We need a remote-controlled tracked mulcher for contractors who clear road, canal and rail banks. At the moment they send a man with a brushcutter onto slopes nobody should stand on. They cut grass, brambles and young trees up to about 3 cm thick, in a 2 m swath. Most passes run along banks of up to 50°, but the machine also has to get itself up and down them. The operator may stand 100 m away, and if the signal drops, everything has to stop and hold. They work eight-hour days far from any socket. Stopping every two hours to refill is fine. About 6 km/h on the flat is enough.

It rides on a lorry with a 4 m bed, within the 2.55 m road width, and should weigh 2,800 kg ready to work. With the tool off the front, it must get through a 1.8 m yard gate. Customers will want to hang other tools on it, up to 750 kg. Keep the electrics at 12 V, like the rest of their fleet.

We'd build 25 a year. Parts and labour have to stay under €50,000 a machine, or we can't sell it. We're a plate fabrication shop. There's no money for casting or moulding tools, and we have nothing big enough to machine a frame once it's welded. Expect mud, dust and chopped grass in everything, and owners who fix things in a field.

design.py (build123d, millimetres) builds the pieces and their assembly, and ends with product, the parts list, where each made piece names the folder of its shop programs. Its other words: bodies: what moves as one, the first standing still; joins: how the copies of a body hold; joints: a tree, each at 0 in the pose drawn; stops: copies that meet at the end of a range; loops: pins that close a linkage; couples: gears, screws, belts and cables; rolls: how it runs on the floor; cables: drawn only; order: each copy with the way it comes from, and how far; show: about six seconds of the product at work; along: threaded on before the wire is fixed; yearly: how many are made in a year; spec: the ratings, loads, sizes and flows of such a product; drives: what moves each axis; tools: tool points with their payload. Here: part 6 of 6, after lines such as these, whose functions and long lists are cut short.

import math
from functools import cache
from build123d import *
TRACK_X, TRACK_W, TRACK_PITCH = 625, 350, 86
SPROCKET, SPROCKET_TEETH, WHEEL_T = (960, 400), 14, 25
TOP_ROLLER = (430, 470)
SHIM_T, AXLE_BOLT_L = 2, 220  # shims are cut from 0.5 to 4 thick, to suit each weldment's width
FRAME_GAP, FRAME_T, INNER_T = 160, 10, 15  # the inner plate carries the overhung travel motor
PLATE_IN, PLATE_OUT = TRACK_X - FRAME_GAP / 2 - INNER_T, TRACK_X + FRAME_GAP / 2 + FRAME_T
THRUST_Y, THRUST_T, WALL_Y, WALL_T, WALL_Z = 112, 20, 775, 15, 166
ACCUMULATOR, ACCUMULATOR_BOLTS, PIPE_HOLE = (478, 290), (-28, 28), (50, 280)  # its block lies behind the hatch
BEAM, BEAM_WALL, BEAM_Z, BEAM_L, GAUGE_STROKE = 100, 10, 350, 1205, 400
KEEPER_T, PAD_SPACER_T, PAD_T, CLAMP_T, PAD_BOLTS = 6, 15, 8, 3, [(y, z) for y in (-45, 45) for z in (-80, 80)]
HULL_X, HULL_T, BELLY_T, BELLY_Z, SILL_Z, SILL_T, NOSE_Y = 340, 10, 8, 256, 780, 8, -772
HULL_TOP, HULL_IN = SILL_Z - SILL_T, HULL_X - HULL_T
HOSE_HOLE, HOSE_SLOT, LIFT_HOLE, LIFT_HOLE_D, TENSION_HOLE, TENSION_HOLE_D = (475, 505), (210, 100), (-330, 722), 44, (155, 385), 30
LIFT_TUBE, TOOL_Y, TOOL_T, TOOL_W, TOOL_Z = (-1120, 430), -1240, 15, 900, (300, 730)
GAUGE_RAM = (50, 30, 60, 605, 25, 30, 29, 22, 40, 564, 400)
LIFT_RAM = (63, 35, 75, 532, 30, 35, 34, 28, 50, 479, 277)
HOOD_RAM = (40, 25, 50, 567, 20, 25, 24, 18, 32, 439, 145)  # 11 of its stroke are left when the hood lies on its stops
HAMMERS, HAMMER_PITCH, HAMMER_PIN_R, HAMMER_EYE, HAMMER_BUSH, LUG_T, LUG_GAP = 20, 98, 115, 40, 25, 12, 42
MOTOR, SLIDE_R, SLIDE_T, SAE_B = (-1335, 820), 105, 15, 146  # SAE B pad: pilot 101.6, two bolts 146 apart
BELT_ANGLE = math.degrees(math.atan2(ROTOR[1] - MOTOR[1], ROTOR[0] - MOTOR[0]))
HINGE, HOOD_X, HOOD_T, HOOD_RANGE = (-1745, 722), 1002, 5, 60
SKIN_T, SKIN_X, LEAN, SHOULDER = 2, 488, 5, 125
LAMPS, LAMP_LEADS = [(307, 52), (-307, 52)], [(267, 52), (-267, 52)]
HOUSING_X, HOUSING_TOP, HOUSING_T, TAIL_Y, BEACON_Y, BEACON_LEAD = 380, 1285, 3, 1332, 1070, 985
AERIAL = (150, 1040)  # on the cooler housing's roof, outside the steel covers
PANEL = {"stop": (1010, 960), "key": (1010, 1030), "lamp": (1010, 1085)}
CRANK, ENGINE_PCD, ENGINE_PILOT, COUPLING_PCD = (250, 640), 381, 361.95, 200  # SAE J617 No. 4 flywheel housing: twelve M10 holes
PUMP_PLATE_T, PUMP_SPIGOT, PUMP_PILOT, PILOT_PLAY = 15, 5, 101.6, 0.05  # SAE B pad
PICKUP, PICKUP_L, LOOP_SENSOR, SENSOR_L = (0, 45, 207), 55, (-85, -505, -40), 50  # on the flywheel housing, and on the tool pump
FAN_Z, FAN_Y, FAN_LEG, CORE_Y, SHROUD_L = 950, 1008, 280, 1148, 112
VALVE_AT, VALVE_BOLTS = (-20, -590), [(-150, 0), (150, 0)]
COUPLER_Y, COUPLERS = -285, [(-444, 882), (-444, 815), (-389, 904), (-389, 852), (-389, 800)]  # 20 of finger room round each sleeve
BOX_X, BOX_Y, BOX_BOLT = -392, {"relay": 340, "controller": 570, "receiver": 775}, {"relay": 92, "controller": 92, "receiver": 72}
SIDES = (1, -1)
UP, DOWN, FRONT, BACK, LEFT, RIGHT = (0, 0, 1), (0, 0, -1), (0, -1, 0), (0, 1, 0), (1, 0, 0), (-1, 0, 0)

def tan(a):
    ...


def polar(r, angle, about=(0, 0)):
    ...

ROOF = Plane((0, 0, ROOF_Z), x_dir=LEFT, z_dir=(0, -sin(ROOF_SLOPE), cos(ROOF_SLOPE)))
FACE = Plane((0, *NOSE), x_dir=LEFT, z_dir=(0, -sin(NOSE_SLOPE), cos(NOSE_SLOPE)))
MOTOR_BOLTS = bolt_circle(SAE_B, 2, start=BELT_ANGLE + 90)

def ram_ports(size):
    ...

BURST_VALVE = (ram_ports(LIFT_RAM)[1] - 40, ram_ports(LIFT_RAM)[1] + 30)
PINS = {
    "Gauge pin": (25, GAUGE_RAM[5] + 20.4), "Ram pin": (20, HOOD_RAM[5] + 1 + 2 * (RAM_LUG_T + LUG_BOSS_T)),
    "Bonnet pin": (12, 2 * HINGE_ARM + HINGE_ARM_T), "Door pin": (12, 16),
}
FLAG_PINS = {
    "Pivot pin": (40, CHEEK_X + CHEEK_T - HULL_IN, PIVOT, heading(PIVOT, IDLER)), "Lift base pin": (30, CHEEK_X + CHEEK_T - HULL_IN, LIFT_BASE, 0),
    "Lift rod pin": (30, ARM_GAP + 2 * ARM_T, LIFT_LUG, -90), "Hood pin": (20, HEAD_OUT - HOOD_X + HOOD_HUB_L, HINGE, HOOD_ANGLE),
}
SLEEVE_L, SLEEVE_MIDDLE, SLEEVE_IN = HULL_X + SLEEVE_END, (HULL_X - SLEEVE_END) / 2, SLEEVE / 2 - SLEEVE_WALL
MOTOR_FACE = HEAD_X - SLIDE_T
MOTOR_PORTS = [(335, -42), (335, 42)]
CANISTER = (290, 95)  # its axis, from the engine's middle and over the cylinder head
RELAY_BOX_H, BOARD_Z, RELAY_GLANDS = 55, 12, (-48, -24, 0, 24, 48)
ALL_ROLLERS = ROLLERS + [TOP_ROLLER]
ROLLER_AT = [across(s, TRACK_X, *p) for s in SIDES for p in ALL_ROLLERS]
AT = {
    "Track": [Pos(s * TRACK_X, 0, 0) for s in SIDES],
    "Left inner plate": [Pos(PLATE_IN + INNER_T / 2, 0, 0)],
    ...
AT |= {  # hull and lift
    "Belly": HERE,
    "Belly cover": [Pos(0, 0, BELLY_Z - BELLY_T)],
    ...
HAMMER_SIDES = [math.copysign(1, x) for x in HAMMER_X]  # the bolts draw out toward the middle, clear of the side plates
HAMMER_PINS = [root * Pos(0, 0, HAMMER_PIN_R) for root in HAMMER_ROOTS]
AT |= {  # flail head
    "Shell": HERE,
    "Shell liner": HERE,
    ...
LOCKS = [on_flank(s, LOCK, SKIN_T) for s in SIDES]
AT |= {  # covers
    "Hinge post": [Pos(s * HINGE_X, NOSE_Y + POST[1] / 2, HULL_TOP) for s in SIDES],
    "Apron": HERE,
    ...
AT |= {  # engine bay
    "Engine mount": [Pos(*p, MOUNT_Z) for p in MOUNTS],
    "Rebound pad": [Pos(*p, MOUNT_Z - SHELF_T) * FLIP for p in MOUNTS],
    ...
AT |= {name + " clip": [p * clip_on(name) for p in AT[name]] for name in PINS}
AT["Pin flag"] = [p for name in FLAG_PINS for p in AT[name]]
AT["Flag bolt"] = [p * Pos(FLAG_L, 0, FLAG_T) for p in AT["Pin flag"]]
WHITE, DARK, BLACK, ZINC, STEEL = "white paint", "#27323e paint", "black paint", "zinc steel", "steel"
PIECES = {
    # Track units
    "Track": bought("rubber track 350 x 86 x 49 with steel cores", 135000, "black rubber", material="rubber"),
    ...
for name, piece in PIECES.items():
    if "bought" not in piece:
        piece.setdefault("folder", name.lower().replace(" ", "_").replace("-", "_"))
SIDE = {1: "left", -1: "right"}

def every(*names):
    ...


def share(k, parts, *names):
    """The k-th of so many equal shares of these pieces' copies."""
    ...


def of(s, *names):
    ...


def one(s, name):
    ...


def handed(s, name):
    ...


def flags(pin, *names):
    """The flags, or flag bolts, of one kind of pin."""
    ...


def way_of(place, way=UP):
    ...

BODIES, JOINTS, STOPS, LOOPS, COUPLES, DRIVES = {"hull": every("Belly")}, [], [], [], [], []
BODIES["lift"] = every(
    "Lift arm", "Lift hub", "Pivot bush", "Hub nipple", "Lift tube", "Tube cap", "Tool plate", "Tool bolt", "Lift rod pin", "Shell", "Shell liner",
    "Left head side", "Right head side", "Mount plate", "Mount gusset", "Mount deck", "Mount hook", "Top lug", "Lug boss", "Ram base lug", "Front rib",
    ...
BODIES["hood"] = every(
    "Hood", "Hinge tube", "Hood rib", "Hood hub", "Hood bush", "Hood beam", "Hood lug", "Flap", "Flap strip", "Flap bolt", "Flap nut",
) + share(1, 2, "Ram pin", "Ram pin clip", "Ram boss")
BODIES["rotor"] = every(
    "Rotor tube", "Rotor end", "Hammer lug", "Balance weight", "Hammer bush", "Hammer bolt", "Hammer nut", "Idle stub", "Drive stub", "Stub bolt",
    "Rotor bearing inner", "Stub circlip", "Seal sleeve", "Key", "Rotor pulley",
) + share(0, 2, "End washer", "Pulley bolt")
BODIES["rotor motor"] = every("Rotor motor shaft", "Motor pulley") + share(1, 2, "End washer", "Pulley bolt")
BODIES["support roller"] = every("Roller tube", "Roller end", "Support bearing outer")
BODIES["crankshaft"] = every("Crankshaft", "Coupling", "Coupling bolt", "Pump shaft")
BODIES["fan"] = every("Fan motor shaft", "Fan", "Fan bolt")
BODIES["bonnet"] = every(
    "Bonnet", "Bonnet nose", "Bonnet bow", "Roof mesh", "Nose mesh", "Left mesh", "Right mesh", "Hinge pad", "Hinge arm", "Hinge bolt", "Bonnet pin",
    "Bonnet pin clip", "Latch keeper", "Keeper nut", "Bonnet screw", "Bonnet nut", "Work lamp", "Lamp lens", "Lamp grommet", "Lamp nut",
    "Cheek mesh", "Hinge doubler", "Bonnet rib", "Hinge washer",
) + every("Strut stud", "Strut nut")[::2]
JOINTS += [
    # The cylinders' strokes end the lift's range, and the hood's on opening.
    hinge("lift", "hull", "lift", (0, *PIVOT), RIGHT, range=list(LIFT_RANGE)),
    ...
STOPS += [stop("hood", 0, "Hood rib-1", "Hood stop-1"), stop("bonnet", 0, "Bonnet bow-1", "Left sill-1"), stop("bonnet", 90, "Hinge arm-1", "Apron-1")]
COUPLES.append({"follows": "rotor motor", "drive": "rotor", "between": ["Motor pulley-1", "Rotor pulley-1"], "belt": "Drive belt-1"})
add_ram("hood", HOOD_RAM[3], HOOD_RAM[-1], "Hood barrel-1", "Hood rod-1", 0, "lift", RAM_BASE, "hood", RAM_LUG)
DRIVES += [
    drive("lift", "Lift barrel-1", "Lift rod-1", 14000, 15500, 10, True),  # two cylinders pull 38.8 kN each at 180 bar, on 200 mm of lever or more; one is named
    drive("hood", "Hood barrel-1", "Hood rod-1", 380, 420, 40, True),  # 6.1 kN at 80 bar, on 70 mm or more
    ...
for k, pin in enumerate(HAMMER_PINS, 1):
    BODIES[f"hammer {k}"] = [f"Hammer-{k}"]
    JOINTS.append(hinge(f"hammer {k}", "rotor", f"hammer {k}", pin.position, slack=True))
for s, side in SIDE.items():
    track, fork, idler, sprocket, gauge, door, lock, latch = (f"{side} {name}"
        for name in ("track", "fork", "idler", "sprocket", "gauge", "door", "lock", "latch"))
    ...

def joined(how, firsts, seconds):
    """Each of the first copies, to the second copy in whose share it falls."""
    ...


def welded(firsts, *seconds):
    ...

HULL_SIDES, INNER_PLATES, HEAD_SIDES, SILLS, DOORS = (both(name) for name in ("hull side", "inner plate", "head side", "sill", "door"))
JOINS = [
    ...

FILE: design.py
    *welded(every("Mount gusset"), ["Shell-1"], ["Mount plate-1"], ["Mount deck-1"]),
    *welded(every("Mount hook", "Ram base lug", "Mount plate"), ["Mount deck-1"]), *welded(every("Top lug", "Mount deck"), ["Shell-1"]),
    *welded(every("Rear rib"), HEAD_SIDES[:1]), *welded(every("Tower", "Jack block", "Guard collar", "Guard post"), HEAD_SIDES[1:]),
    *welded(every("Guard rim"), ["Guard lid-1"]),
    *welded(every("Skid tube"), every("Skid web")), *welded(every("Skid cap"), every("Skid tube")),
    *welded(every("Roller bracket"), ["Scraper-1"]), *welded(every("Roller end"), ["Roller tube-1"]),
    *welded(every("Hinge tube", "Hood rib", "Hood beam", "Hood lug"), ["Hood-1"]),
    *welded(every("Hood rib"), ["Hood beam-1"], ["Hinge tube-1"], every("Hood hub")),
    *welded(every("Rotor end", "Hammer lug", "Balance weight"), ["Rotor tube-1"]),
    *welded(every("Bonnet nose", "Bonnet bow"), ["Bonnet-1"]), *welded(every("Hinge arm"), every("Hinge pad")),
    *welded(every("Hinge doubler", "Bonnet rib"), ["Bonnet nose-1"]), *welded(every("Bonnet rib"), ["Hinge doubler-1"]),
    *welded(DOORS, every("Door bow"), every("Lower leaf"), every("Upper leaf")),
    *welded(every("Tail band", "Grille nut"), ["Tail plate-1"]), *welded(every("Fan guard", "Fan motor nut"), ["Fan bracket-1"]),
    *welded(every("Oil tank end", "Oil tank baffle"), ["Oil tank wrap-1"], ["Oil tank floor-1"]), *welded(every("Oil tank wrap"), ["Oil tank floor-1"]),
    *welded(every("Fuel tank end"), ["Fuel tank wrap-1"], ["Fuel tank floor-1"]), *welded(every("Fuel tank floor", "Filler tube"), ["Fuel tank wrap-1"]),
    *welded(every("Drop pipe", "Clean-out ring"), ["Oil tank wrap-1"]), *welded(every("Riser"), ["Clean-out cover-1"]),
    *welded(every("Suction duct", "Duct end"), ["Oil tank floor-1"]), *welded(every("Duct end"), ["Suction duct-1"]),
    *welded(every("Swirl pot", "Drain boss"), ["Fuel tank floor-1"]),
    *welded(every("Tank neck"), ["Riser-1"] + ["Oil tank wrap-1"] * 2 + ["Oil tank floor-1"] * 3 + ["Filler tube-1", "Fuel tank wrap-1"]),
    *joined("glue", every("Roof mesh", "Left mesh", "Right mesh"), ["Bonnet-1"]), *joined("glue", every("Nose mesh", "Cheek mesh"), ["Bonnet nose-1"]),
    *joined("glue", every("Door mesh"), DOORS), *joined("glue", every("Door strip"), DOORS), *joined("glue", every("Cooler seal"), ["Cooler-1"]),
    *joined("glue", every("Strap pad"), ["Battery strap-1"]),
    *joined("press", every("Roller bearing outer"), every("Track roller")), *joined("press", every("Idler bearing outer"), every("Idler hub")),
    *joined("press", every("Roller seal"), every("Track roller")), *joined("press", every("Axle collar"), every("Roller axle")),
    *joined("press", every("Support bearing outer"), every("Roller end")), *joined("glue", every("Pivot bush"), every("Lift hub")),
    *joined("press", every("Tail pad"), every("Beam")),
    *joined("press", every("Hood bush"), every("Hood hub")), *joined("press", every("Rotor bearing inner"), every("Idle stub", "Drive stub")),
    *joined("press", every("Shaft seal"), every("Bearing housing", "Seal cover")),
    *(join for name in PINS for join in joined("snap", every(name + " clip"), every(name))), *joined("snap", every("Stub circlip"), every("Idle stub")),
    *joined("snap", every("Lamp grommet"), ["Bonnet-1"]), *joined("snap", every("Beacon grommet"), ["Cooler housing-1"]),
    *joined("snap", every("Hose trim"), HULL_SIDES), *joined("snap", every("Lift grommet"), HULL_SIDES),
    *joined("snap", every("Tension grommet"), INNER_PLATES),
    *joined("clamp", every("Fuse clamp", "Earth clamp"), ["Battery-1"]),
]


# Order of assembly

def put(parts, way=None, travel=150):
    return {"put": parts, "from": list(way), "travel": travel} if way else {"put": parts}


def led(parts, *moves):
    return {"put": parts, "path": [list(move) for move in moves]}


def group(name, *steps):
    return {"group": name, "steps": list(steps)}


def fitted(parts, travel=60, way=UP):
    """Steps that bring each copy in along its own axis, as a screw or a nut comes."""
    ways = {}
    for copy in parts:
        name, k = copy.rsplit("-", 1)
        ways.setdefault(tuple(round(v, 5) for v in way_of(AT[name][int(k) - 1], way)), []).append(copy)
    return [put(alike, axis, travel) for axis, alike in ways.items()]


def pinned(pins, *onward):
    """Steps for pins and their circlips; onward is the circlips' way out from the pins' ends."""
    clips = fitted([pin.replace("-", " clip-") for pin in pins], 12, DOWN)
    if onward:
        clips = [led(step["put"], Vector(step["from"]) * 50, *onward) for step in clips]
    return fitted(pins, PINS[pins[0].rsplit("-", 1)[0]][1] + 10) + clips


def flag_pinned(name):
    steps = []
    for s, pin, flag, bolt in zip(SIDES, every(name), flags(name, "Pin flag"), flags(name, "Flag bolt")):
        unit = f"{SIDE[s]} {name.lower()}"
        steps += [group(unit, put([pin]), *fitted([flag])), put(["@" + unit], (s, 0, 0), FLAG_PINS[name][1] + 10), *fitted([bolt], 30)]
    return steps


def bearings(outers, inners):
    return [put([outer, inner], fitted([outer], way=DOWN)[0]["from"], 40) for outer, inner in zip(outers, inners)]


def roller_unit(s, k):
    def own(name):
        return share(k + len(ALL_ROLLERS) * (s < 0), len(ROLLER_AT), name)

    first, second = bearings(own("Roller bearing outer"), own("Roller bearing inner"))
    return group(
        f"{SIDE[s]} roller {k + 1}", put(own("Track roller")), first, put(own("Bearing spacer"), fitted(own("Roller bearing outer"))[0]["from"]), second,
        put(own("Roller axle"), (s, 0, 0), 170), put(own("Axle collar"), (-s, 0, 0), 20), *fitted(own("Roller seal"), 20),
    )


def track_unit(s):
    side, out, back = SIDE[s], (s, 0, 0), (-s, 0, 0)
    return group(
        side + " track",
        put([handed(s, "inner plate")]), put(of(s, "Motor rib"), back), put(of(s, "Motor web"), back), put(of(s, "Beam"), out, BEAM_L),
        put(of(s, "Thrust wall", "Frame wall", "Guide stay", "Front deck", "Rear deck", "Fork rail"), out, 200),
        put(of(s, "Guide lug"), out), put(of(s, "Outer plate"), out), put(of(s, "Rod lug", "Hose shield"), back), put(of(s, "Ring strap", "Lifting ring"), out),
        group(side + " idler", put(of(s, "Idler hub")), put(of(s, "Idler disc"), out), *bearings(of(s, "Idler bearing outer"), of(s, "Idler bearing inner"))),
        group(
            side + " fork", put(of(s, "Fork yoke")), put(of(s, "Fork arm"), FRONT), put(of(s, "Tensioner barrel", "Tensioner rod"), BACK),
            *fitted(of(s, "Yoke bolt")),
            put([f"@{side} idler"], FRONT, 300), put(of(s, "Idler spacer"), UP, 60), put(of(s, "Idler axle"), out, 170), *fitted(of(s, "Axle set screw")),
        ),
        put([f"@{side} fork"], FRONT, 700), led(of(s, "Tensioner bolt"), (0, 110, 0), (0, 0, -300)),
        put(of(s, "Accumulator"), DOWN, 300), *fitted(of(s, "Accumulator bolt")), put(of(s, "Track guide"), DOWN, 200), *fitted(of(s, "Guide bolt"), 130),
        *(roller_unit(s, k) for k in range(len(ALL_ROLLERS))),
        *(put([f"@{side} roller {k + 1}"], UP if at == TOP_ROLLER else DOWN) for k, at in enumerate(ALL_ROLLERS)),
        put(of(s, "Axle shim")[:-1], DOWN), put(of(s, "Axle shim")[-1:], UP), *fitted(of(s, "Outer axle bolt", "Top axle bolt"), AXLE_BOLT_L + 10),
        *fitted(of(s, "Axle nut")),
        group(side + " drive", put(of(s, "Travel motor case", "Travel motor drum")), put(of(s, "Sprocket"), out, 180), *fitted(of(s, "Sprocket screw"))),
        put([f"@{side} drive"], BACK, 400), *fitted(of(s, "Travel motor bolt")),
        put(of(s, "Hatch"), out), *fitted(of(s, "Hatch bolt")), *fitted(of(s, "Tension grommet"), 30),
        {"put": of(s, "Track"), "in_place": "wound"},  # an endless belt, levered on with the tensioner let in
        # What shuts the sleeves' mouths is threaded on the beams before their tail pads, and rides in with them
        *(put(of(s, name), back, BEAM_L) for name in ("Pad clamp", "Beam wiper", "Pad spacer", "Wear strip", "Strip shim")),
        *fitted(of(s, "Strip keeper"), 100), *fitted(of(s, "Mouth nipple"), 20), *fitted(of(s, "Tail shim"), 20), *fitted(of(s, "Tail pad"), 20),
    )


def door_unit(s):
    return group(
        SIDE[s] + " door", put([handed(s, "door")]), put(of(s, "Door bow"), FRONT), put(of(s, "Lower leaf", "Upper leaf"), (s, 0, 0)),
        put(of(s, "Door mesh"), (-s, 0, 0), 30), *fitted(of(s, "Door screw", "Door strip")), *fitted(of(s, "Door nut"), 20),
        put(of(s, "Lock barrel", "Lock plug"), way_of(LOCKS[s < 0]), 40), *fitted(of(s, "Lock nut")), *fitted(of(s, "Lock cam"), way=DOWN),
        *fitted(of(s, "Cam screw")),
    )


def outboard(*names, travel=150):
    return [put(of(s, *names), (s, 0, 0), travel) for s in SIDES]


HEAD_ORDER = group(
    "head",
    put(every("Shell")), put(every("Shell liner"), (0, -1, -1)), *(put([handed(s, "head side")], (s, 0, 0)) for s in SIDES), put(every("Mount gusset"), BACK),
    put(every("Mount plate"), BACK), put(every("Mount deck"), UP), put(every("Mount hook", "Top lug", "Ram base lug"), UP),
    put(every("Lug boss") + share(0, 2, "Ram boss"), UP), *outboard("Front rib", "Nose rib"), put(every("Rear rib", "Tower", "Jack block"), LEFT),
    put(every("Guard collar", "Guard post"), RIGHT), put(every("Hood stop"), FRONT),
    put(every("Counter knife"), DOWN), *fitted(every("Knife bolt"), 35),
    group(
        "rotor", put(every("Rotor tube")), *fitted(every("Hammer lug"), 100), *outboard("Rotor end"), *fitted(every("Balance weight"), 100),
        *(group(f"hammer {k}", put([f"Hammer-{k}"]), put([f"Hammer bush-{k}"], LEFT, 100)) for k in range(1, HAMMERS + 1)),
        *(put([f"@hammer {k}"], way_of(pin), 100) for k, pin in enumerate(HAMMER_PINS, 1)),
        *(led([f"Hammer {name}-{k}"], (s * x, 0, 0), Vector(way_of(pin)) * 200) for name, x in (("bolt", -130), ("nut", 45))
            for k, (s, pin) in enumerate(zip(HAMMER_SIDES, HAMMER_PINS), 1)),
    ),
    put(["@rotor"], DOWN, 500), *fitted(every("Idle stub", "Drive stub"), 80), *fitted(every("Stub bolt"), 70),
    *(group(SIDE[s] + " housing", put(of(s, "Bearing housing")), *fitted([every("Shaft seal")[s < 0]], 40)) for s in SIDES),
    *(put([f"@{SIDE[s]} housing"], (s, 0, 0)) for s in SIDES), *fitted(every("Housing bolt")), *fitted(every("Grease nipple"), 85),
    *outboard("Rotor bearing outer", "Rotor bearing inner"),
    *fitted(every("Stub circlip")), *fitted(every("Blind cover", "Seal sleeve"), 90),
    group("seal cover", put(every("Seal cover")), put(["Shaft seal-3"], RIGHT)), put(["@seal cover"], RIGHT), *fitted(every("Cover bolt")),
    put(every("Key"), BACK, 12), put(every("Rotor pulley"), RIGHT),
    group("rotor motor", put(every("Rotor motor case", "Rotor motor shaft")), put(every("Motor slide"), RIGHT),
        *(led([bolt], (45, 0, 0), (0, *p)) for bolt, p in zip(every("Rotor motor bolt"), MOTOR_BOLTS))),
    group("jack", put(every("Jack screw")), *fitted(every("Jack nut"), 60, DOWN)),
    led(["@jack"], (0, *polar(45, BELT_ANGLE)), (200, 0, 0), (0, 0, 400)), put(["@rotor motor"], LEFT, 300), put(every("Slide clamp"), RIGHT),
    *(led([copy], (x, 0, 0), Vector(way) * 300) for name, x in (("Slide washer", 120), ("Slide bolt", 230))
        for copy, way in zip(every(name), (BACK, UP, UP, BACK))),
    put(every("Motor pulley"), RIGHT), *fitted(every("End washer")), *fitted(every("Pulley bolt")),
    {"put": every("Drive belt"), "in_place": "wound"},  # an endless belt, laid on with the motor slid in
    group("guard", put(every("Guard rim")), put(every("Guard lid"), RIGHT)), put(["@guard"], RIGHT), *fitted(every("Guard bolt")),
    group("roller", put(every("Roller tube")), *outboard("Roller end"), *bearings(every("Support bearing outer"), every("Support bearing inner")),
        put(every("Roller shaft"), LEFT, 2000)),
    group("support", put(every("Scraper")), *outboard("Roller bracket"), put(["@roller"], DOWN), *fitted(every("Shaft bolt"))), put(["@support"], DOWN, 450),
    put(every("Bracket shim"), BACK, 200),
    *(group(SIDE[s] + " skid", put(of(s, "Skid tube")), *fitted(of(s, "Skid cap")), put(of(s, "Skid web"), (-s, 0, 0))) for s in SIDES),
    *(put([f"@{SIDE[s]} skid"], DOWN, 400) for s in SIDES), *fitted(every("Skid bolt", "Bracket bolt", "Upper bracket bolt"), 45),
    group(
        "hood", put(every("Hood")), put(every("Hood beam"), DOWN), put(every("Hinge tube"), DOWN), *outboard("Hood rib"), *outboard("Hood hub"),
        put(every("Hood lug"), UP), put(share(1, 2, "Ram boss"), UP), *outboard("Hood bush"),
        *fitted(every("Flap")), *fitted(every("Flap strip")), *fitted(every("Flap bolt")), *fitted(every("Flap nut"), 20),
    ),
    put(["@hood"], (0, -1, 1), 400), *flag_pinned("Hood pin"), put(every("Hood barrel", "Hood rod"), UP), *pinned(every("Ram pin")),
)

ORDER = [
    put(every("Belly")), *(put([handed(s, "hull side")], (s, 0, 0)) for s in SIDES), *outboard("Sleeve", travel=SLEEVE_L + 20),
    *(put(of(s, "Sleeve cap"), (-s, 0, 0)) for s in SIDES), put(every("Base lug", "Tank rail"), UP, 550), put(every("Engine shelf"), UP, 550),
    put(every("Bumper"), FRONT), put(every("Bumper end"), FRONT),
    put(every("Nose deck", "Cooler deck"), UP), put(SILLS, UP), *outboard("Hoop gusset", "Cheek web"), *outboard("Pin boss"), *outboard("Cheek"),
    put(every("Hoop", "Hinge post", "Strut lug", "Door post", "Coupler plate", "Cooler post"), UP), put(every("Door lug"), BACK), *fitted(every("Isolator"), 30),
    *fitted(every("Sleeve nipple", "Hose trim", "Lift grommet"), 30), put(every("Belly cover"), DOWN), *fitted(every("Belly bolt"), 30),
    group(
        "lift", put(every("Lift tube")), *outboard("Lift arm"), *outboard("Lift hub", "Tube cap"), put(every("Tool plate"), FRONT),
        *fitted(every("Pivot bush"), 50, DOWN), *fitted(every("Hub nipple"), 20),
    ),
    put(["@lift"], FRONT, 400), *flag_pinned("Pivot pin"),
    *(led(of(s, "Lift barrel", "Lift rod"), (0, 0, 122), (0, -270, 0), (0, 0, 700)) for s in SIDES), *flag_pinned("Lift base pin"),
    *flag_pinned("Lift rod pin"),
    *outboard("Gauge barrel", "Gauge rod", travel=600),
    *(led([one(s, "Gauge pin")], (0, -s * 62, 0), (0, 0, 200), (0, -s * 150, 0), (0, 0, 1000)) for s in SIDES),
    *(led([one(s, "Gauge pin clip")], (0, s * 12, 0), (0, 0, 1100)) for s in SIDES),
    *(track_unit(s) for s in SIDES), *(put([f"@{SIDE[s]} track"], (s, 0, 0), BEAM_L) for s in SIDES), *pinned(every("Gauge pin")[1::2]),
    *(led(of(s, "Pad bolt")[k::4], (s * 45, 0, 0), (0, u / 3, 0), (0, 0, -500)) for s in SIDES for k, (u, _) in enumerate(PAD_BOLTS)),
    group(
        "fuel tank", put(every("Fuel tank floor")), put(every("Swirl pot"), UP), put(every("Fuel tank wrap"), UP, 250), *outboard("Fuel tank end"),
        put(every("Filler tube"), UP), *fitted(every("Drain boss") + every("Tank neck")[6:]), *fitted(every("Drain plug")), *fitted(every("Fuel pick-up"), 280),
    ),
    led(["@fuel tank"], (0, 0, 175), (0, 140, 0), (0, 0, 1000)), led(every("Fuel tank bolt"), (0, 0, 200), (0, 100, 0), (0, 0, 900)),
    put(every("Valve block"), UP), *fitted(every("Valve bolt")), *fitted(every("Main coupler", "Small coupler"), 40),
    *fitted(every("Main coupler nut", "Small coupler nut"), 30),
    put(every("Engine mount"), UP), *(led(every(name), (0, 0, -48), (0, 130, 0), (0, 0, 1000)) for name in ("Rebound pad", "Lower mount nut")),
    group(
        "engine", put(every("Engine", "Crankshaft")), put(every("Coupling"), FRONT), *fitted(every("Coupling bolt")), put(every("Pump plate"), FRONT),
        *fitted(every("Pump plate bolt")), group("cradle", put(every("Cradle foot")), put(every("Cradle"), FRONT)), put(["@cradle"], FRONT),
        *fitted(every("Cradle bolt"), 40), put(every("Pump case", "Pump shaft"), FRONT, 450), led(every("Pump bolt"), (0, -35, 0), (0, 0, 250)),
        *fitted(every("Tail bolt", "Speed pickup", "Pressure sensor")),
    ),
    led(["@engine"], (0, 0, 540), (0, 700, 0), (0, 0, 600)), *fitted(every("Upper mount nut"), 30),
    group(
        "oil tank", put(every("Oil tank wrap")), put(every("Oil tank end", "Oil tank baffle", "Drop pipe"), DOWN, 320), put(every("Clean-out ring"), UP),
        group("oil tank floor", put(every("Oil tank floor")), put(every("Suction duct"), UP), put(every("Duct end"), UP)),
        put(["@oil tank floor"], DOWN), *fitted(every("Tank neck")[1:6]), *fitted(every("Level gauge")),
        *(led([nut], (0, 182, 0), (-80, 0, 0), (0, 0, 300)) for nut in every("Level gauge nut")),
        group("clean-out", put(every("Clean-out cover")), put(every("Riser"), UP), put(every("Tank neck")[:1], UP)),
        put(every("Clean-out gasket"), UP), put(["@clean-out"], UP), *fitted(every("Clean-out bolt")),
        *fitted(every("Return filter", "Drain head", "Suction fitting", "Drain cock")),
    ),
    led(every("Battery"), (0, 0, 20), (0, -100, 0), (0, 0, 700)), put(["@oil tank"], UP, 700), *fitted(every("Oil tank bolt"), 20), *fitted(every("Filler cap", "Fuel cap")),
    put(every("Controller", "Receiver", "Relay box"), UP, 700), put(every("Strap pad"), UP, 700), put(every("Battery strap", "Stop board"), UP, 700),
    *fitted(every("Strap bolt", "Box bolt", "Board screw"), 20),
    led(every("Fuse clamp", "Earth clamp"), (0, 0, 200), (0, -100, 0), (0, 0, 400)), put(every("Relay lid"), UP), *fitted(every("Lid screw"), 20),
    put(every("Silencer", "Air cleaner"), UP, 400), *fitted(every("Canister bolt"), 30),
    group("fan", put(every("Fan bracket")), *fitted(every("Fan motor nut")), put(every("Fan guard"), BACK),
        put(every("Fan motor case", "Fan motor shaft"), FRONT), *fitted(every("Fan motor bolt")), put(every("Fan"), BACK), *fitted(every("Fan bolt"))),
    group("cooler", put(every("Cooler")), put(["@fan"], FRONT), *fitted(every("Fan bracket bolt"))), put(["@cooler"], UP, 700),
    *fitted(every("Cooler bolt"), 35), put(every("Cooler seal"), BACK),
    group(
        "cooler housing", put(every("Cooler housing")), put(every("Beacon base", "Beacon lens"), UP), put(every("Stop button", "Stop head"), RIGHT),
        put(every("Key switch", "Switch key"), RIGHT),
        put(every("Pilot lamp", "Pilot lens"), RIGHT), *fitted(every("Aerial")), *fitted(every("Beacon nut", "Aerial nut", "Beacon grommet", "Panel nut")),
    ),
    put(["@cooler housing"], UP, 700), *fitted(every("Cooler housing bolt"), 20),
    group("tail", put(every("Tail band")), put(every("Tail plate"), BACK), *fitted(every("Grille nut"))), put(["@tail"], BACK),
    *outboard("Band strap"), *fitted(every("Band bolt")),
    *(led(of(s, "Band nut"), (-s * 15, 0, 0), (0, 40, 0), (-s * 65, 0, -40), (0, 200, 0)) for s in SIDES),
    put(every("Grille"), BACK), *fitted(every("Grille bolt")),
    *(door_unit(s) for s in SIDES),
    *(led([f"@{SIDE[s]} door"], (-s * 60 * tan(LEAN), 0, 60), (0, 12, 0), (s * 600, 0, 0)) for s in SIDES), *pinned(every("Door pin")),
    put(every("Apron"), FRONT), *fitted(every("Apron bolt")),
    *(group(SIDE[s] + " hinge", put(of(s, "Hinge pad")), put(of(s, "Hinge arm"), DOWN)) for s in SIDES),
    *(put([f"@{SIDE[s]} hinge"], UP) for s in SIDES), *pinned(every("Bonnet pin"), (0, 0, 500)),
    # The gas springs go on last, with the bonnet open; they are listed here, pushed in
    *outboard("Strut tube", "Strut rod", "Strut stud", travel=25), *fitted(every("Strut nut"), 12),
    group(
        "bonnet", put(every("Bonnet")), put(every("Bonnet nose"), FRONT), put(every("Bonnet bow"), BACK),
        *(put(every(name), way_of(FACE.location, DOWN), 60) for name in ("Hinge doubler", "Bonnet rib", "Cheek mesh")),
        *fitted(every("Roof mesh", "Nose mesh", "Left mesh"), 30, DOWN), *fitted(every("Right mesh"), 30),
        *fitted(every("Latch keeper", "Bonnet screw", "Lamp grommet")), put(every("Work lamp", "Lamp lens"), way_of(ROOF.location)),
        *fitted(every("Keeper nut", "Bonnet nut", "Lamp nut"), 20),
    ),
    put(["@bonnet"], UP, 700), *fitted(every("Hinge washer")), *fitted(every("Hinge bolt")),
    *outboard("Latch base", "Latch strap"), *fitted(every("Latch screw"), 15),
    HEAD_ORDER, led(["@head"], (0, 0, 45), (0, -300, 0)), *fitted(every("Tool bolt"), 40),
]

# Hoses and wiring

def cable(d, *route, finish="black rubber"):
    """A run through points on the hull, or on the body last named."""
    body, stations = "hull", []
    for item in route:
        if isinstance(item, str):
            body = item
        else:
            stations.append((body, Vector(item)))
    points = [p for _, p in stations]
    legs = [(b - a).normalized() for a, b in zip(points, points[1:])]
    ways = [(a + b).normalized() for a, b in zip(legs[:1] + legs, legs + legs[-1:])]
    return {"d": d, "finish": finish, "through": [[body, [round(v, 1) for v in p], [round(v, 3) for v in way]] for (body, p), way in zip(stations, ways)]}


def wire(d, *route, colour="black"):
    """A sheathed lead. Those of the battery, starter, alternator and key switch have one core; each other has all that its load needs, the return among them."""
    return cable(d, *route, finish=colour + " plastic")


def port(place, size, k, out=0, along=0):
    """A point at or over a cylinder's port: 0 at its base, 1 at its gland."""
    return (place * Pos(ram_ports(size)[k] + along, 0, size[2] / 2 + 10 + out)).position


def valve(k):
    """The k-th port on the valve block's top."""
    return VALVE_AT[0] - 117 + 18 * k, VALVE_AT[1] + 15, HULL_TOP + 85


def gate(s, k):
    """The k-th place in the hull side's hose slot."""
    y, z = ((-25, 22), (0, -14), (45, 20), (55, -10), (-75, 0), (78, 5))[k]
    return s * (HULL_X - HULL_T / 2), HOSE_HOLE[0] + y, HOSE_HOLE[1] + z


def on_drive(s, k):
    """The k-th port on a travel motor's block: its loop, its brake, its drain and its sensor."""
    x, y, z = ((417, -32, 55), (417, 3, 55), (417, 36, 55), (428, -50, 30), (405, -50, 10))[k]
    return s * x, SPROCKET[0] + y, SPROCKET[1] + z


def burst_valve(k):
    return (LIFT_BARRELS[k] * Pos(BURST_VALVE[0], 0, 54)).position


def recoil(s, x, y, z):
    """A point on or near an accumulator's block."""
    return s * (PLATE_IN + INNER_T + x), ACCUMULATOR[0] + y, ACCUMULATOR[1] + z


def coupler(k, end):
    x, z = COUPLERS[k]
    return x, COUPLER_Y + (30 if end == "rear" else -190 if k < 2 else -120), z


def motor_port(k):
    u, v = MOTOR_PORTS[k]
    return u - MOTOR_FACE, MOTOR[0] + v, MOTOR[1] + 125


def gland(k, y, z):
    """In through a hole in the seal of the relay box's k-th gland."""
    return [(BOX_X + x, BOX_Y["relay"] + RELAY_GLANDS[k] + y, SILL_Z + 40 + z) for x in (84, 70, 54)]


def header(x, y):
    return BOX_X + x, BOX_Y["relay"] + y, SILL_Z + 26


def plug(k):
    """The k-th lead from the controller's plug."""
    return BOX_X + 28 + 16 * (k % 2), BOX_Y["controller"] - 46 + 16 * (k // 2), SILL_Z + 70


def to_lamp(k):
    (x, y), s = LAMP_LEADS[k], SIDES[k]
    return [ROOF.from_local_coords(p) for p in ((x - s * 6, y, -26), (x, y, -6), (x, y, 10), (x + s * 6, y, 54))]


LIFT_BARRELS, GAUGE_BARRELS, HOOD_BARREL = AT["Lift barrel"], AT["Gauge barrel"], AT["Hood barrel"][0]

# Supply: one 12 V rail from the 70 Ah battery and the 65 A alternator, fused on the plus post: 300 A for the starter, 80 A for the alternator, 30 A for the key
#   switch and the stop board.
# Stop board: F1 (5 A) feeds the controller's logic and its first bank, the receiver and the pilot lamp. F2 and F4 (10 A each) feed its other two banks through
#   the contacts of K1 and K2 in series. The stop button or the receiver drops both, which centres the pumps, sets the brakes and shuts off the fuel; they pull
#   in again only on a reset from the transmitter, and only if both had opened. K3, behind F3, switches lamps and beacon.
# Controller, 25 of its 32 outputs of 3 A in use. First bank, 3 A: throttle, start and glow relays (engine lead), the fan's reversing valve, K3 and the reset.
#   Pump bank, 6 A: travel pumps and tool pump (two proportional coils each, one at a time) by the three pump leads, and the fuel solenoid. Valve bank, 8 A:
#   twelve coils for unloader, lift, float, hood, gauges, tension and brakes, four at a time, by the valve lead. Inputs: the motors' speed sensors, the engine's
#   speed pickup and the tool loop's pressure sensor (a lead each), fuel sender, coolant and oil temperature and oil pressure (engine lead), the stop board's
#   check, its own tilt sensor, and the receiver by CAN.
# Tilt lock: past 20 degrees nose-up the controller bars float and any lowering of the head; past 20 nose-down it lets the machine go only back the way it came.
#   At a sharp edge that comes too late, as the machine pitches over at once; this is still open.
# Load limit: the pumps together can ask more than the engine's 170 Nm. The controller holds the tool pump to 135 Nm by its pressure (full stroke to 225 bar,
#   three quarters at 300, 0.6 at 380), so the rotor keeps its torque and slows; when the engine droops by 200 rpm it takes back the travel pumps, then the tool pump.
# Oil: each piston pump has a closed loop to its motor, and every case drains to the tank. The small gear pump gives the valve block 15 l/min, which the unloader
#   lets through at 5 bar unless a cylinder moves; the brakes are held off by the charge pumps' 25 bar. The other gear pump drives the fan and returns through
#   the cooler. Both end in the filter.
# The loops are compact spiral hose for 420 bar: DN 12, 16 and 19 bend to radii of 100, 115 and 135, and no run is tighter.
# Each run to a track arches between the hull and the hose shield, with the length that 400 of gauge takes up. Hose ends, clips and ties are left off
CABLES = [
    # left travel loop
    cable(24, (85, 50, 610), (145, 131, 547), (210, 253, 488), (271, 365, 484), gate(1, 0), (415, 526, 635), (424, 653, 746), (418, 842, 729), "left track",
        (416, 932, 588), on_drive(1, 0)),
    cable(24, (85, 95, 580), (134, 169, 515), (189, 260, 462), (268, 384, 449), gate(1, 1), (382, 556, 581), (393, 688, 735), (388, 860, 735), "left track",
        (400, 953, 585), on_drive(1, 1)),
    # brake release
    cable(12, valve(9), (23, -508, 886), (22, -441, 852), (39, -437, 620), (123, -330, 532), (193, -141, 514), (211, 60, 459), (175, 263, 431), (223, 452, 444),
        gate(1, 2), (377, 578, 644), (361, 711, 746), (359, 907, 741), "left track", (378, 979, 572), on_drive(1, 2)),
    # case drain
    cable(12, (85, 100, 690), (163, 134, 668), (213, 206, 622), (191, 397, 533), (249, 486, 495), gate(1, 3), (417, 557, 551), (431, 602, 692), (430, 744, 731),
        "left track", (431, 832, 516), on_drive(1, 3)),
    # tension
    cable(10, valve(8), (5, -506, 891), (3, -438, 853), (21, -443, 619), (102, -335, 520), (162, -141, 504), (185, 61, 443), (199, 249, 424), (271, 359, 439),
        gate(1, 4), (376, 406, 604), (383, 320, 689), (375, 209, 626), "left track", (401, 161, 471), (471, 151, 404), (PLATE_IN, *TENSION_HOLE), (575, 172, 382),
        (602, 250, 374), (613, 380, 378), (615, 440, 368), recoil(1, 70, -20, 45)),
    # steel pipe from the accumulator to the tensioner
    cable(10, "left track", recoil(1, 90, -38, -25), (666, 420, 266), (675, 330, 274), (TRACK_X + PIPE_HOLE[0], THRUST_Y + THRUST_T + 5, PIPE_HOLE[1]),
        (673, 95, 279), (653, 60, 274), finish=ZINC),
    # gauge cylinder
    cable(12, valve(11), (60, -509, 881), (60, -445, 848), (73, -427, 624), (98, -322, 544), (118, -141, 515), (116, 64, 457), (55, 196, 436), (-5, 230, 413),
        port(GAUGE_BARRELS[0], GAUGE_RAM, 0)),
    cable(12, valve(10), (40, -506, 887), (38, -439, 852), (58, -439, 622), (138, -351, 549), (217, -141, 525), (230, 37, 475), (233, 150, 432), (279, 214, 403),
        (333, 235, 392), port(GAUGE_BARRELS[0], GAUGE_RAM, 1, 1, -12)),
    # lift cylinder
    cable(12, valve(13), (94, -529, 892), (89, -477, 897), (88, -428, 853), (117, -415, 739), (215, -383, 678), (335, LIFT_HOLE[0] - 8, LIFT_HOLE[1]),
        (382, -369, 733), "left lift barrel", (399, -523, 676), burst_valve(0)),
    cable(12, valve(12), (78, -520, 917), (76, -461, 908), (77, -429, 800), (112, -385, 731), (221, -341, 703), (335, LIFT_HOLE[0] + 8, LIFT_HOLE[1]),
        "left lift barrel", (381, -266, 646), port(LIFT_BARRELS[0], LIFT_RAM, 0)),
    # speed sensor
    wire(5, plug(7), (-324, 587, 851), (-301, 601, 839), (-281, 611, 794), (-297, 610, 684), (-300, 602, 540), (-290, 700, 449), (-180, 889, 419), (0, 912, 410),
        (180, 889, 420), (272, 721, 449), (285, 589, 476), gate(1, 5), (373, 583, 555), (352, 634, 692), (349, 769, 693), "left track", (378, 837, 477), on_drive(1, 4)),
    # right travel loop
    cable(24, (-85, -95, 600), (-139, 13, 549), (-212, 248, 479), (-267, 366, 484), gate(-1, 0), (-415, 520, 632), (-421, 657, 751), (-404, 837, 723), "right track",
        (-408, 931, 599), on_drive(-1, 0)),
    cable(24, (-85, -35, 600), (-134, 73, 522), (-196, 249, 448), (-269, 385, 445), gate(-1, 1), (-381, 556, 581), (-389, 689, 733), (-382, 860, 735), "right track",
        (-396, 956, 589), on_drive(-1, 1)),
    # brake release
    cable(12, valve(6), (-28, -508, 886), (-26, -441, 853), (-42, -438, 621), (-124, -327, 542), (-192, -141, 517), (-211, 60, 458), (-174, 263, 432),
        (-219, 453, 448), gate(-1, 2), (-373, 575, 641), (-359, 719, 743), (-359, 909, 743), "right track", (-378, 979, 572), on_drive(-1, 2)),
    # case drain
    cable(12, (-85, -65, 690), (-158, -14, 667), (-217, 204, 615), (-193, 399, 533), (-249, 487, 493), gate(-1, 3), (-415, 554, 553), (-431, 600, 695),
        (-426, 743, 733), "right track", (-427, 842, 520), on_drive(-1, 3)),
    # tension
    cable(10, valve(7), (-11, -507, 891), (-8, -437, 853), (-26, -440, 618), (-103, -336, 520), (-162, -141, 504), (-185, 62, 443), (-199, 247, 423),
        (-271, 358, 432), gate(-1, 4), (-375, 405, 604), (-383, 320, 689), (-374, 209, 626), "right track", (-400, 161, 470), (-470, 152, 403),
        (-PLATE_IN, *TENSION_HOLE), (-575, 172, 382), (-602, 250, 374), (-613, 380, 378), (-615, 440, 368), recoil(-1, 70, -20, 45)),
    # steel pipe from the accumulator to the tensioner
    cable(10, "right track", recoil(-1, 90, -38, -25), (-666, 420, 266), (-675, 330, 274), (-TRACK_X - PIPE_HOLE[0], THRUST_Y + THRUST_T + 5, PIPE_HOLE[1]),
        (-673, 95, 279), (-653, 60, 274), finish=ZINC),
    # gauge cylinder
    cable(12, valve(4), (-64, -503, 889), (-64, -438, 852), (-77, -429, 627), (-99, -323, 552), (-116, -141, 518), (-116, 62, 453), (-57, 306, 431), (15, 349, 406),
        port(GAUGE_BARRELS[1], GAUGE_RAM, 0)),
    cable(12, valve(5), (-44, -507, 886), (-42, -440, 851), (-62, -437, 622), (-137, -351, 551), (-218, -141, 526), (-237, 39, 474), (-219, 269, 415),
        (-270, 338, 398), (-336, 357, 392), port(GAUGE_BARRELS[1], GAUGE_RAM, 1, 1, -12)),
    # lift cylinder
    cable(12, valve(2), (-100, -528, 893), (-97, -479, 896), (-94, -432, 854), (-116, -407, 748), (-222, -367, 686), (-335, LIFT_HOLE[0] - 8, LIFT_HOLE[1]),
        (-378, -368, 730), "right lift barrel", (-399, -522, 677), burst_valve(1)),
    cable(12, valve(3), (-87, -520, 911), (-83, -458, 903), (-82, -421, 784), (-114, -381, 731), (-222, -339, 706), (-335, LIFT_HOLE[0] + 8, LIFT_HOLE[1]),
        "right lift barrel", (-381, -266, 646), port(LIFT_BARRELS[1], LIFT_RAM, 0)),
    # speed sensor
    wire(5, plug(8), (-300, 572, 896), (-297, 586, 795), (-297, 587, 705), (-280, 555, 547), gate(-1, 5), (-376, 588, 547), (-352, 634, 691), (-350, 767, 690),
        "right track", (-379, 839, 479), on_drive(-1, 4)),
    # spiral-wrapped, to the rotor motor
    cable(36, coupler(0, "front"), (-485, -700, 900), "lift", (-588, -863, 1117), (-664, -1064, 1260), (-677, -1298, 1149), motor_port(0)),
    cable(36, coupler(1, "front"), (-479, -728, 840), "lift", (-553, -886, 1111), (-645, -1052, 1216), (-695, -1204, 1140), motor_port(1)),
    # its drain
    cable(14, coupler(2, "front"), (-400, -510, 886), (-450, -620, 912), (-515, -710, 945), "lift", (-615, -850, 1130), (-680, -1020, 1200),
        (-645, -1160, 1080), (-636, -1232, 924), (-640, MOTOR[0] + 72, 860)),
    # hood cylinder
    cable(14, coupler(3, "front"), (-398, -540, 845), (-425, -700, 862), (-470, -830, 920), "lift", (-530, -950, 1080), (-560, -1090, 1040),
        (-444, -1144, 902), (-195, -1142, 865), "hood barrel", (-34, -1235, 845), port(HOOD_BARREL, HOOD_RAM, 0)),
    cable(14, coupler(4, "front"), (-388, -552, 834), (-445, -702, 822), (-500, -856, 869), "lift", (-512, -956, 1054), (-529, -1084, 1013),
        (-435, -1149, 842), (-201, -1230, 790), "hood barrel", (-62, -1395, 842), (-15, -1524, 840), port(HOOD_BARREL, HOOD_RAM, 1)),
    # tool loop
    cable(28, (-85, -255, 660), (-142, -151, 696), (-220, 38, 755), (-331, 91, 834), (-430, 22, 894), (-460, -146, 900), coupler(0, "rear")),
    cable(28, (-85, -205, 660), (-127, -104, 675), (-202, 55, 728), (-327, 101, 795), (-439, 22, 832), (-465, -145, 826), coupler(1, "rear")),
    # drains to the tank
    cable(14, coupler(2, "rear"), (-392, -190, 940), (-360, -130, 1050), (-297, -100, 1129), (-210, -100, 1145)),
    cable(18, (0, 20, 690), (-15, 20, 807), (-79, 48, 1025), (-135, -1, 1110), (-180, -70, 1145)),
    # hood valve to the couplers
    cable(12, valve(0), (-176, -545, 873), (-239, -498, 891), (-305, -438, 901), (-338, -369, 907), (-330, -168, 921), (-355, -113, 863), (-395, -155, 813),
        coupler(3, "rear")),
    cable(12, valve(1), (-147, -522, 884), (-213, -462, 902), (-312, -417, 884), (-357, -374, 886), (-331, -171, 883), (-359, -130, 836), (-393, -160, 792),
        coupler(4, "rear")),
    # suction
    cable(32, (200, -275, 710), (161, -305, 665), (97, -339, 634), (48, -365, 625)),
    cable(26, (200, -155, 710), (167, -166, 654), (134, -176, 621), (85, -190, 590)),
    # gear pump to the valves, and on to the filter
    cable(16, (48, -395, 670), (150, -388, 704), (237, -429, 774), (233, -518, 842), (170, -574, 848), (110, -595, 830)),
    cable(16, (-150, -590, 830), (-231, -556, 892), (-249, -446, 1080), (-253, -320, 1151), (-220, -240, 1160)),
    # charge pressure to the brake valve
    cable(10, (-50, -302, 712), (-90, -352, 741), (-119, -401, 763), (-134, -448, 778), (-140, -489, 786), (-140, -545, 792)),
    # fan motor, cooler and back
    cable(14, (-48, -370, 660), (-201, -339, 563), (-304, -101, 569), (-310, 102, 639), (-309, 300, 688), (-313, 579, 701), (-307, 826, 724), (-259, 913, 792),
        (-145, 949, 890), (-38, 955, 935)),
    cable(14, (38, 955, 935), (150, 945, 880), (300, 990, 780), (320, 1080, 750), (320, CORE_Y, 750)),
    cable(22, (-315, CORE_Y, 1200), (-305, 980, 1215), (-170, 760, 1240), (-150, 100, 1230), (-180, -80, 1200), (-180, -167, 1190)),
    # coolant
    cable(34, (110, 875, 860), (192, 921, 912), (306, 959, 1077), (322, 1029, 1139), (310, CORE_Y, 1160)),
    cable(34, (-150, 875, 700), (-230, 930, 700), (-300, 1030, 700), (-310, CORE_Y, 700)),
    # inlet air
    cable(45, (-CANISTER[0], 690, 1125), (-205, 806, 1177), (6, 951, 1179), (154, 928, 1081), (198, 872, 1018), (205, 780, 955)),
    # exhaust
    cable(40, (225, 680, 1005), (262, 650, 1056), finish="blackened steel"),
    # fuel feed and return
    cable(8, (-29, -368, 545), (-122, -347, 538), (-258, -252, 521), (-288, 101, 622), (-291, 397, 765), (-250, 476, 868), (-206, 500, 910)),
    cable(8, (-29, -382, 545), (-130, -372, 526), (-245, -245, 546), (-279, 100, 619), (-284, 479, 763), (-237, 574, 828), (-200, 605, 850)),
    # starter
    wire(12, (170, 180, 992), (110, 200, 960), (0, 210, 890), (-130, 260, 860), (-170, 340, 810), (-170, 380, 742), colour="red"),
    # alternator
    wire(8, (215, 180, 992), (199, 258, 937), (270, 400, 820), (285, 600, 790), (274, 741, 800), (247, 790, 810), colour="red"),
    # earth to the engine, and on to the hull
    wire(12, (402, 176, 968), (385, 240, 940), (260, 350, 870), (130, 380, 850)),
    wire(12, (130, 450, 660), (200, 460, 690), (270, 460, 690), (HULL_IN, 450, 660)),
    # supply to the key switch, and on to the board
    wire(6, (195, 180, 992), (100, 215, 1000), (-200, 260, 930), (-262, 500, 900), (-275, 860, 940), (-300, 990, 1025), (-335, *PANEL["key"]), colour="red"),
    wire(6, (-335, PANEL["key"][0], PANEL["key"][1] - 7), (-322, 981, 996), (-304, 860, 881), (-272, 479, 855), (-275, 400, 826), *gland(4, 0, 0),
        (-361, 392, 822), header(-5, 54), colour="red"),
    # the board's return
    wire(6, (412, 176, 968), (365, 218, 998), (0, 225, 910), (-197, 326, 849), (-270, 373, 818), *gland(3, 3.3, 0), (-366, 380, 820), header(5, 54)),
    # stop button
    wire(6, (-335, *PANEL["stop"]), (-321, 976, 938), (-296, 859, 871), (-241, 448, 827), (-270, 353, 825), *gland(2, 2.5, 0), (-361, 337, 817), header(0, -24)),
    # the receiver's stop contacts
    wire(6, (BOX_X + 36, 748, 860), (-355, 703, 877), (-311, 486, 893), (-263, 376, 828), *gland(3, -3.3, 0), (-366, 352, 824), (-384, 322, 822), header(0, -36)),
    # pilot lamp
    wire(4, (-335, *PANEL["lamp"]), (-316, 982, 1058), (-286, 859, 882), (-260, 453, 860), (-263, 348, 825), *gland(2, -3.5, 0), (-367, 327, 816), header(9, -54)),
    # the controller's outputs and its logic
    wire(7, plug(0), (-338, 485, 860), (-253, 384, 862), (-250, 321, 828), *gland(1, 2.8, 0), (-381, 303, 816), header(-23, -54)),
    wire(5, plug(1), (-331, 490, 875), (-275, 380, 880), (-272, 317, 837), *gland(1, -3.8, 0), (-366, 299, 820), header(1, -54)),
    # the receiver's supply and CAN
    wire(7, (BOX_X + 36, 772, 860), (-356, 740, 915), (-360, 650, 900), plug(10)),
    # its aerial's coaxial lead
    wire(5, (*AERIAL, HOUSING_TOP - 22), (130, 1015, 1248), (0, 985, 1250), (-200, 960, 1235), (-340, 900, 1080), (-405, 825, 920),
        (BOX_X - 20, BOX_Y["receiver"] + 30, SILL_Z + 74)),
    # engine lead
    wire(9, plug(9), (-317, 611, 892), (-260, 660, 890), (-200, 690, 850)),
    # engine speed and tool pressure
    wire(5, plug(13), (-312, 614, 911), (-263, 557, 973), (-162, 399, 989), (-80, 330, 968), (-10, 299, 925),
        (0, CRANK[0] + PICKUP[1], CRANK[1] + PICKUP[2] + SENSOR_L)),
    wire(5, plug(12), (-317, 587, 911), (-292, 529, 926), (-256, 383, 818), (-246, 282, 757), (-219, -53, 659), (-198, -165, 630), (-165, -255, 605),
        (LOOP_SENSOR[0] - SENSOR_L, CRANK[0] - PUMP_PLATE_T + LOOP_SENSOR[1], CRANK[1] + LOOP_SENSOR[2])),
    # pump leads
    wire(6, plug(2), (-297, 486, 902), (-231, 286, 935), (-153, 150, 800), (-60, 100, 742)),
    wire(6, plug(3), (-343, 489, 875), (-211, 179, 808), (-152, 161, 805), (-105, 3, 755), (-99, -15, 749), (-60, -65, 742)),
    wire(6, plug(4), (-335, 535, 921), (-260, 250, 890), (-130, 146, 797), (-110, 0, 750), (-96, -175, 745), (-60, -230, 742)),
    # valve lead
    wire(11, plug(6), (-362, 537, 927), (-350, 200, 945), (-335, -393, 980), (-233, -525, 936), (-193, -568, 888), (-150, -615, 845)),
    # fuel sender
    wire(5, plug(5), (-325, 530, 880), (-300, 480, 800), (-270, 100, 600), (-215, -210, 530), (-100, -325, 525), (-20, -353, 532)),
    # the fan's reversing valve
    wire(5, plug(11), (-335, 640, 900), (-260, 860, 960), (-120, 940, 1020), (-25, 960, 1015)),
    # beacon
    wire(5, (0, BEACON_Y - 62, HOUSING_TOP + 55), (0, BEACON_LEAD, HOUSING_TOP + 8), (0, BEACON_LEAD, HOUSING_TOP - 14), (-3, 992, 1232), (-248, 878, 981),
        (-248, 322, 857), (-278, 295, 830), *gland(0, 0, 3.8), (-350, 290, 820), header(27, -54)),
    # work lamps, past the bonnet's hinge
    wire(6, "bonnet", *to_lamp(0)[::-1], (224, 58, 1262), (90, -12, 1265), (72, -231, 1226), (14, -470, 1169), (-59, -714, 976), "hull", (-122, -683, 908),
        (-226, -503, 951),
        (-343, -378, 944), (-326, 107, 927), (-246, 288, 822), *gland(0, 3.1, -2), (-351, 292, 813), header(30, -54)),
    wire(6, "bonnet", *to_lamp(1)[::-1], (-220, 55, 1270), (-90, -11, 1271), (-75, -230, 1225), (-48, -480, 1149), (-54, -724, 975), "hull", (-112, -686, 901),
        (-213, -500, 965),
        (-338, -380, 950), (-337, 119, 925), (-257, 272, 829), *gland(0, -3.1, -2), (-353, 285, 813), header(24, -54)),
]

product = {
    "name": "Radio-controlled tracked mulcher",
    "yearly": 25,
    "pieces": PIECES,
    "bodies": BODIES,
    "joins": JOINS,
    "joints": JOINTS,
    "stops": STOPS,
    "loops": LOOPS,
    "couples": COUPLES,
    "drives": DRIVES,
    "tools": [{"on": "Tool plate-1", "at": [0, TOOL_Y, sum(TOOL_Z) / 2], "payload_kg": 750}],
    "rolls": {"along": list(FRONT), "wheels": []},
    "cables": CABLES,
    "order": ORDER,
    "show": [
        {"move": {"lift": 30, "left gauge": GAUGE_STROKE, "right gauge": GAUGE_STROKE, "crankshaft": 720, "fan": 720}, "seconds": 1.5},
        {"move": {"hood": HOOD_RANGE, "rotor": 720}, "seconds": 1.2},
        {"move": {"lift": -4, "hood": 0, "rotor": 1440}, "seconds": 1.2},
        {"light": True, "move": {"roll": SPROCKET_TEETH * TRACK_PITCH, "left sprocket": 360, "right sprocket": 360, "support roller": 985, "rotor": 3600,
            "crankshaft": 2880, "fan": 2880}, "seconds": 2.5, "steady": True},
    ],
    "spec": {"grams": 2800000, "volts": 12},
}
